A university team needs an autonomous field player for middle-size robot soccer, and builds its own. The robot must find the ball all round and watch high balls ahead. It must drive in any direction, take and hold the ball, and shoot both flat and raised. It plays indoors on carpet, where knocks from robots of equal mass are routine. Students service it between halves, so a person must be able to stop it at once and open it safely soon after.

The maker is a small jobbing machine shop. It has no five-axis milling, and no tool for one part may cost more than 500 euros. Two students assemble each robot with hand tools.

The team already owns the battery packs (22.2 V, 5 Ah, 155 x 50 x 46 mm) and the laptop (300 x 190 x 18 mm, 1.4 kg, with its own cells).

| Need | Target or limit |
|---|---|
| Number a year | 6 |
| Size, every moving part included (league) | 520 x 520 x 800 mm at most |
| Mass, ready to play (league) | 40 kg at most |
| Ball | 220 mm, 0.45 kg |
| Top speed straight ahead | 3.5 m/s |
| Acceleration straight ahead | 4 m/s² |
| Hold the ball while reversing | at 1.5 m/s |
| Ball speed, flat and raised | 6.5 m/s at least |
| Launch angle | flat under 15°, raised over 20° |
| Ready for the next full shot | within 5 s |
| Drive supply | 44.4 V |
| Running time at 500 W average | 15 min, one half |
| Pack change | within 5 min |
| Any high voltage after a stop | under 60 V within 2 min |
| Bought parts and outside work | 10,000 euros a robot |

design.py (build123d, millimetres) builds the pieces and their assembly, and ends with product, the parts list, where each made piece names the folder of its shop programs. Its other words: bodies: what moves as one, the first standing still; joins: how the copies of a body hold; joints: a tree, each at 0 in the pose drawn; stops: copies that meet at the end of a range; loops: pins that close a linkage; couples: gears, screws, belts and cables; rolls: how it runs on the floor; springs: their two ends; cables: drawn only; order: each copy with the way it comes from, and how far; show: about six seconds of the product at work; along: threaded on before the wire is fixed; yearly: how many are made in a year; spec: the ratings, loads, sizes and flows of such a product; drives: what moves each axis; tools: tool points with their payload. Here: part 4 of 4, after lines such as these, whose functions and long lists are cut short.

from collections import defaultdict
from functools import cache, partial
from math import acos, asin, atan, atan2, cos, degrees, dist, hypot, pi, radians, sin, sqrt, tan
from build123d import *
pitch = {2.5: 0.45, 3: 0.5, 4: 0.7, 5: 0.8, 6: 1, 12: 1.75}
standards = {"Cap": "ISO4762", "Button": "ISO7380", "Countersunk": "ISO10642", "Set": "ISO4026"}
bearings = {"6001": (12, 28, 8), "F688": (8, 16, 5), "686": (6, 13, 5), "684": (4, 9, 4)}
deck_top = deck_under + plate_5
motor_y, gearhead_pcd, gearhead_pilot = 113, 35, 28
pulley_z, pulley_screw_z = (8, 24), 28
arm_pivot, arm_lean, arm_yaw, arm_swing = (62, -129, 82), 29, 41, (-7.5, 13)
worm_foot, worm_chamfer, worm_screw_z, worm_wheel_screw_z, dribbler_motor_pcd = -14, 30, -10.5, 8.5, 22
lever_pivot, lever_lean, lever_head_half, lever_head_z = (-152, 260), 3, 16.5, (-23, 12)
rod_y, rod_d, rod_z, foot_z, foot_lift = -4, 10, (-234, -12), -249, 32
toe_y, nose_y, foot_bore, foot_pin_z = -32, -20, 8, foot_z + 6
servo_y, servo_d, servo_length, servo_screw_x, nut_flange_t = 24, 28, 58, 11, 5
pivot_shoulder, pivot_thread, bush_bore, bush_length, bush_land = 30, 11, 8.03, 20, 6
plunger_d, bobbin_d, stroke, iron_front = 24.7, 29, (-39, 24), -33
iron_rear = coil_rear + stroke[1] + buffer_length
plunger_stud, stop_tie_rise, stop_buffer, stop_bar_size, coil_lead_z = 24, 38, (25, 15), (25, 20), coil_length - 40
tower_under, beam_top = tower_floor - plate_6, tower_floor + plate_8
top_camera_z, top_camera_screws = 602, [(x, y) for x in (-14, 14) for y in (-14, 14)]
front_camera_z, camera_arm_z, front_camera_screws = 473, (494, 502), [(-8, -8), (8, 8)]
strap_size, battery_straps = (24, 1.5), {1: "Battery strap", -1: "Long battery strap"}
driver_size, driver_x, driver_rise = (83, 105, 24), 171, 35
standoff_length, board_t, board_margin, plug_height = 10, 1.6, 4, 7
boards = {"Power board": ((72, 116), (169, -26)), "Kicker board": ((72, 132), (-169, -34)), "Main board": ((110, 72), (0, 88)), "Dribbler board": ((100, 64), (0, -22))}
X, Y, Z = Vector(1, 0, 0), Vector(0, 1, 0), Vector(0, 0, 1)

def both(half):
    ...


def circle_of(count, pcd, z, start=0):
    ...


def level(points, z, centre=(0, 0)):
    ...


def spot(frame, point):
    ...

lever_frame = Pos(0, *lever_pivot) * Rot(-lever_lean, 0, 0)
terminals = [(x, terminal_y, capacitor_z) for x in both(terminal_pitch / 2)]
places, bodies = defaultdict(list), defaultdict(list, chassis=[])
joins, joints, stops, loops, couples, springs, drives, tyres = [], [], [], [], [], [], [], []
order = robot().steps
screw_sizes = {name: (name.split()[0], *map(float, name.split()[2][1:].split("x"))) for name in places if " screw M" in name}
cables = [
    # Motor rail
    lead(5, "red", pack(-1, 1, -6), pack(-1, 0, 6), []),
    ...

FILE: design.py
# Made pieces by material and finish
made = {
    ("aluminium 6061-T6", "aluminium"): ["Deck post", "Pillar", "Belt box lid", "Shaft spacer", "Wheel hub", "Wheel disc", "Rod clamp", "Lift yoke",
                                         "Rod guide", "Tie bar", "Stop tie", "Stop bar", "Rail lug", "Cross beam", "Corner strip", "Front plate foot", "Hanger plate", "Sensor shelf",
                                         "Camera swivel", "Camera bracket"],
    ("aluminium 6061-T6", "#dfe3e4 anodised aluminium"): ["Right support bracket", "Left support bracket"],
    ("aluminium 6061-T6", "#111113 anodised aluminium"): ["Deck", "Belt box", "Dribbler arm", "Arm stop", "Coil pedestal", "Front plate", "Mirror ring"],
    ("aluminium 6061-T6", "#4b4b4a anodised aluminium"): ["Bearing housing", "Tower plate", "Laptop guard", "Tray cheek", "Cover clamp", "Cover knob", "Tower top", "Top disc", "Top cap"],
    ("aluminium 6061-T6", "#6e6e6a anodised aluminium"): ["Base plate", "Right arm clevis", "Left arm clevis", "Right tower leg", "Left tower leg", "Display bezel"],
    ("aluminium 6061-T6", "#33332c anodised aluminium"): ["Dribbler hub"],
    ("aluminium 6061-T6", "#a9a8e6 anodised aluminium"): ["Worm housing", "Worm housing lid", "Arm knuckle"],
    ("aluminium 6061-T6", "#e08a14 anodised aluminium"): ["Lever bracket"],
    ("aluminium 6061-T6", "#6b2f5e anodised aluminium"): ["Coil mount"],
    ("aluminium 6061-T6", "polished aluminium"): ["Mirror"],
    ("aluminium 7075-T6", "#8a8a84 anodised aluminium"): ["Kick lever"],
    ("aluminium 5052-H32", "aluminium"): ["Right bumper rail", "Left bumper rail", "Laptop tray"],
    ("aluminium 5052-H32", "#2b2b2c paint"): ["Right skirt", "Left skirt", "Battery door"],
    ("mild steel S235", "#4b4b4a paint"): ["Mirror fin"],
    ("steel C45", "steel"): ["Wheel shaft", "Idler pin", "Idler", "Worm", "Dribbler shaft", "Kick link"],
    ("stainless steel 303", "stainless steel"): ["Arm pin"],
    ("alloy steel 42CrMo4", "nickel steel"): ["Kick rod", "Kick foot", "Link pin"],  # from quenched and tempered bar
    ("mild steel S235", "blackened steel"): ["Coil sleeve", "Front coil plate", "Rear coil plate", "Plunger core", "Plunger collar"],
    ("spring steel", "steel"): ["Limiter spring", "Return spring"],
    ("phosphor bronze", "bronze"): ["Worm wheel", "Lever bush"],
    ("brass C360", "brass"): ["Roller core"],
    ("acetal (POM)", "white plastic"): ["Bobbin", "Limiter spacer"],
    ("PA6", "dark grey plastic"): ["Plunger rod"],
    ("acrylic", "clear"): ["Clear tube"],
    ("PA12", "#2b2b2c plastic"): ["Right cover", "Left cover", "Rear hood", "Capacitor box", "Battery tray", "Kicker guard"],
    ("rubber NBR", "#33332c rubber"): ["Roller", "Dribbler tread"],
    ("rubber EPDM", "#22221c rubber"): ["Bumper pad", "Corner pad"],
    ("FR4", "green plastic"): [*boards, "Interface board"],
}


def threads(m, points, way, length, male=False, lead=None):
    """Threads of a piece that start at the points and run against "way"."""
    return [{"male": male, "d": m, "pitch": lead or pitch[m], "from": p, "to": tuple(Vector(p) - way * length)} for p in points]


def bought(name, finish, grams, *thread_lists, **more):
    return {"bought": name, "finish": finish, "grams": grams, **({"threads": sum(thread_lists, [])} if thread_lists else {}), **more}


centre = [(0, 0, 0)]
gearmotor_name = "brushless servo motor 48 V 200 W with planetary gearbox 15:1 and encoder"
dribbler_motor_name = "DC motor 24 V 60 W with encoder and suppression capacitors"
servo_name = "servo gear motor 24 V with encoder, holding brake and ball screw 8 x 2 on its own thrust bearings, 1000 N static"
limiter_name, support_name, lens_name = "oil damper 67 mm with spring seats", "omni wheel 50 x 11", "C-mount lens"
purchases = {
    "Gearhead": bought(gearmotor_name, "steel", 320, threads(4, circle_of(4, gearhead_pcd, 0, 45), Z, 10)),
    "Gearhead shaft": bought(gearmotor_name, "steel", 40),
    "Drive motor": bought(gearmotor_name, "black paint", 300),
    "Drive encoder": bought(gearmotor_name, "black plastic", 20),
    "Wheel pulley": bought("toothed pulley HTD 5M, 32 teeth, bore 12 with keyway", "aluminium", 85, material="aluminium"),
    "Motor pulley": bought("flanged toothed pulley HTD 5M, 16 teeth, bore 12", "steel", 50, threads(4, [(0, 10.5, pulley_screw_z)], Y, 4.5), material="steel"),
    "Belt": bought("toothed belt HTD 350-5M-15", "black rubber", 20, material="rubber"),
    "Key": bought("parallel key DIN 6885 A 4 x 4 x 18", "steel", 2, material="steel"),
    "Support wheel": bought(support_name, "white plastic", 22),
    "Support rollers": bought(support_name, "dark grey plastic", 6),
    "Ball sensor": bought("infrared reflex sensor 5 V", "grey plastic", 6),
    "Dribbler motor": bought(dribbler_motor_name, "black paint", 262, threads(2.5, circle_of(4, dribbler_motor_pcd, 0, 45), Z, 7)),
    "Dribbler motor shaft": bought(dribbler_motor_name, "steel", 3.4),
    "Limiter barrel": bought(limiter_name, "aluminium", 10),
    "Limiter seat": bought(limiter_name, "aluminium", 0.7),
    "Limiter rod": bought(limiter_name, "steel", 7),
    "Angle sensor": bought("magnetic angle encoder 3.3 V", "black plastic", 5),
    "Flanged bush": bought("flanged plain bush 8 x 10 x 6.5", "bronze", 2, material="sintered bronze"),
    "Magnet": {"bought": "MAGNET 6x3"},  # magnetised across its diameter
    "Coil": bought("solenoid winding 400 V pulsed, 1000 turns of enamelled copper wire 1 mm, 2.9 ohm", "copper", 915, material="copper"),
    "Kick buffer": bought("butyl rubber buffer ring 56 x 36 x 40, 70 Shore A, rebound under 20%", "black rubber", 68, material="rubber"),
    "Return buffer": bought("rubber buffer 25 x 15 with M6 stud, 70 Shore A", "black rubber", 17, threads(6, centre, Z, 12, male=True)),
    "Arm buffer": bought("rubber buffer 25 x 20 with M6 stud", "black rubber", 20, threads(6, centre, Z, 12, male=True)),
    "Shoulder screw": bought("shoulder screw ISO 7379, 8 x 30, M6, thread lock", "blackened steel", 19, threads(6, [(0, 0, lever_head_half)], Z, pivot_thread, male=True), material="steel"),
    "Height servo": bought(servo_name, "chrome", 135, threads(3, [(x, 0, 0) for x in both(servo_screw_x)], -Z, 7)),
    "Ball screw": bought(servo_name, "steel", 34),
    "Ball nut": bought(servo_name, "steel", 22),
    "Display": bought("graphic LCD module 128 x 64, 5 V", "#5fd068 plastic", 55),
    "Top camera": bought("USB camera 5 V, 50 frames a second", "black paint", 70, threads(3, level(top_camera_screws, 0), -Z, 6), threads(25.4, [(0, 0, 28)], Z, 6, lead=25.4 / 32)),
    "Front camera": bought("small USB camera 5 V", "dark grey paint", 50, threads(3, [(14.5, y, z) for y, z in front_camera_screws], X, 7), threads(25.4, [(0, -21, 0)], -Y, 6, lead=25.4 / 32)),
    "Lens": bought(lens_name, "black paint", 110, threads(25.4, centre, Z, 4, male=True, lead=25.4 / 32)),
    "Lens glass": bought(lens_name, "chrome", 5),
    "Inertial sensor": bought("inertial measurement unit 5 V, serial", "#c07810 paint", 50),
    "Laptop": bought("laptop 12 inch", "black plastic", 1400),
    "Laptop strap": bought("padded hook-and-loop strap 24 mm", "black fabric", 20, material="fabric"),
    **dict.fromkeys(battery_straps.values(), bought("hook-and-loop strap 24 mm", "black fabric", 8, material="fabric")),
    "Battery": bought("lithium polymer battery 6S 22.2 V 5 Ah with protection board and thermistor", "#b8453f plastic", 760),
    "Motor driver": bought("digital servo driver 48 V 10 A, CAN", "dark grey paint", 260),
    "Capacitor": bought("screw-terminal capacitor 2000 uF 450 V", "#1d2f66 plastic", 300, threads(5, terminals, Y, 9)),
    "Ring terminal": bought("insulated ring terminal DIN 46237, M5", "copper", 1.5, material="copper"),
    "Bleeder resistor": bought("flat aluminium-housed resistor 22 kohm 500 V, rated 25 W, with insulated lead", "aluminium", 22),  # the base plate takes its heat
    "Ethernet module": bought("Ethernet module WIZ850io 3.3 V, on its socket strips", "steel", 10),
    "Grommet": bought("rubber grommet 5.5 x 8.5", "black rubber", 0.3, material="rubber"),
    **{name: bought("rubber edge trim, grommet strip cut to length", "black rubber", 5, material="rubber") for name in places if name.endswith("edge trim")},
    **{f"Thrust bearing {ring} washer": bought("thrust ball bearing F4-9M, 4 x 9 x 4", "steel", 0.6, material="steel") for ring in ("seat", "shaft")},
    "Contactor": bought("contactor 48 V 60 A, coil 24 V", "black plastic", 150),
    "Fuse holder": bought("fuse holder with fuse 58 V 40 A", "black plastic", 35),
    "Charging resistor": bought("aluminium-housed resistor 47 ohm 500 V, rated 25 W, with insulated lead", "aluminium", 30),  # the deck takes its heat
    "Stop button": bought("latching emergency stop button 22 mm, two break contacts 24 V 16 A", "red plastic", 45, threads(22, centre, Z, 16, male=True, lead=1)),
    "Stop button nut": bought("ring nut M22 x 1", "black plastic", 3, threads(22, centre, -Z, 5, lead=1)),
    "Main switch": bought("toggle switch 24 V 20 A", "steel", 25, threads(12, [(0, 0, 6)], Z, 12, male=True, lead=1)),
    "Main switch nut": bought("panel nut M12 x 1", "steel", 2, threads(12, centre, -Z, 3, lead=1)),
    "Standoff M3x10": bought("hexagon standoff M3 x 10, male and female", "brass", 2, threads(3, centre, Z, 6, male=True), threads(3, [(0, 0, standoff_length)], Z, 8), material="brass"),
    "Standoff M4x35": bought("hexagon standoff M4 x 35, male and female", "brass", 12, threads(4, centre, Z, 8, male=True), threads(4, [(0, 0, driver_rise)], Z, 8), material="brass"),
    "Wide washer M3": bought("washer ISO 7093 for M3", "steel", 0.3, material="steel"),
    "Wide washer M5": bought("heavy washer DIN 7349 for M5", "steel", 2.4, material="steel"),
    "Washer M5": {"bought": "ISO7089 M5"},
    "Washer M6": {"bought": "ISO7089 M6"},
    "Lock nut": {"bought": "ISO7040 M5"},
    "Clip": {"bought": "DIN6799 5"},
    **{name: {"bought": f"hardened dowel pin ISO 8734, {name.split()[1]}", "finish": "steel", "material": "bearing steel 100Cr6"} for name in places if name.startswith("Dowel")},
    **{f"Bearing {size} {ring} ring": bought("flanged ball bearing F688, 8 x 16 x 5", "steel", 2, material="steel") if size == "F688" else {"bought": f"BEARING {size}"}
       for size in bearings for ring in ("inner", "outer")},
    **{name: {"bought": f"{standards[kind]} M{m:g}x{length:g}", "finish": "steel" if kind == "Button" else "blackened steel"} for name, (kind, m, length) in screw_sizes.items()},
}

planned_threads = {
    "Cover knob": threads(5, [(0, 0, -2)], Z, 17, male=True),
    "Pillar": threads(5, centre, -Z, 13) + threads(5, [(0, 0, tower_under - deck_top)], Z, 13),
    "Plunger rod": threads(12, [(0, 0, iron_front)], Z, plunger_stud + 3),
    "Plunger core": threads(12, [(0, 0, iron_front - plunger_stud)], -Z, plunger_stud - 3, male=True) + threads(6, [(0, 0, iron_rear)], Z, 16),
}

product = {
    "name": "Middle-size soccer robot on four omni wheels",
    "yearly": 6,
    "pieces": {**{name: {"folder": name.lower().replace(" ", "_"), "material": material, "finish": finish, **({"threads": planned_threads[name]} if name in planned_threads else {})}
                  for (material, finish), names in made.items() for name in names}, **purchases},
    "bodies": bodies,
    "joins": joins,
    "joints": joints,
    "stops": stops,
    "loops": loops,
    "couples": couples,
    "springs": springs,
    "drives": drives,
    "rolls": {"along": [0, -1, 0], "wheels": tyres},  # it also drives sideways and turns on the spot
    "tools": [{"on": "Kick foot-1", "at": spot(lever_frame, (0, rod_y + toe_y + 3, foot_z + 4)), "payload_kg": 0.45}],
    "cables": cables,
    "order": order,
    "show": [{"move": {"plunger": stroke[0], "right arm": arm_swing[0], "left arm": arm_swing[0]}, "seconds": 0.5},
             {"move": {"roll": 300}, "seconds": 1.3},
             {"move": {"right arm": 0, "left arm": 0, "right dribbler": 360, "left dribbler": 360}, "seconds": 1.2},
             {"move": {"plunger": stroke[1]}, "seconds": 0.3},
             {"move": {"plunger": stroke[0], "right arm": arm_swing[0], "left arm": arm_swing[0]}, "seconds": 0.6},
             {"move": {"kick height": foot_lift, "right arm": 0, "left arm": 0, "right dribbler": 720, "left dribbler": 720}, "seconds": 1.2},
             {"move": {"plunger": stroke[1]}, "seconds": 0.3},
             {"move": {"plunger": stroke[0], "right arm": arm_swing[0], "left arm": arm_swing[0]}, "seconds": 0.6}],
    "spec": {"size": [512, 506, 788], "grams": 40000, "volts": 44.4, "watts": 500, "run_hours": 0.25},  # 519 long with the arms on their stops
}
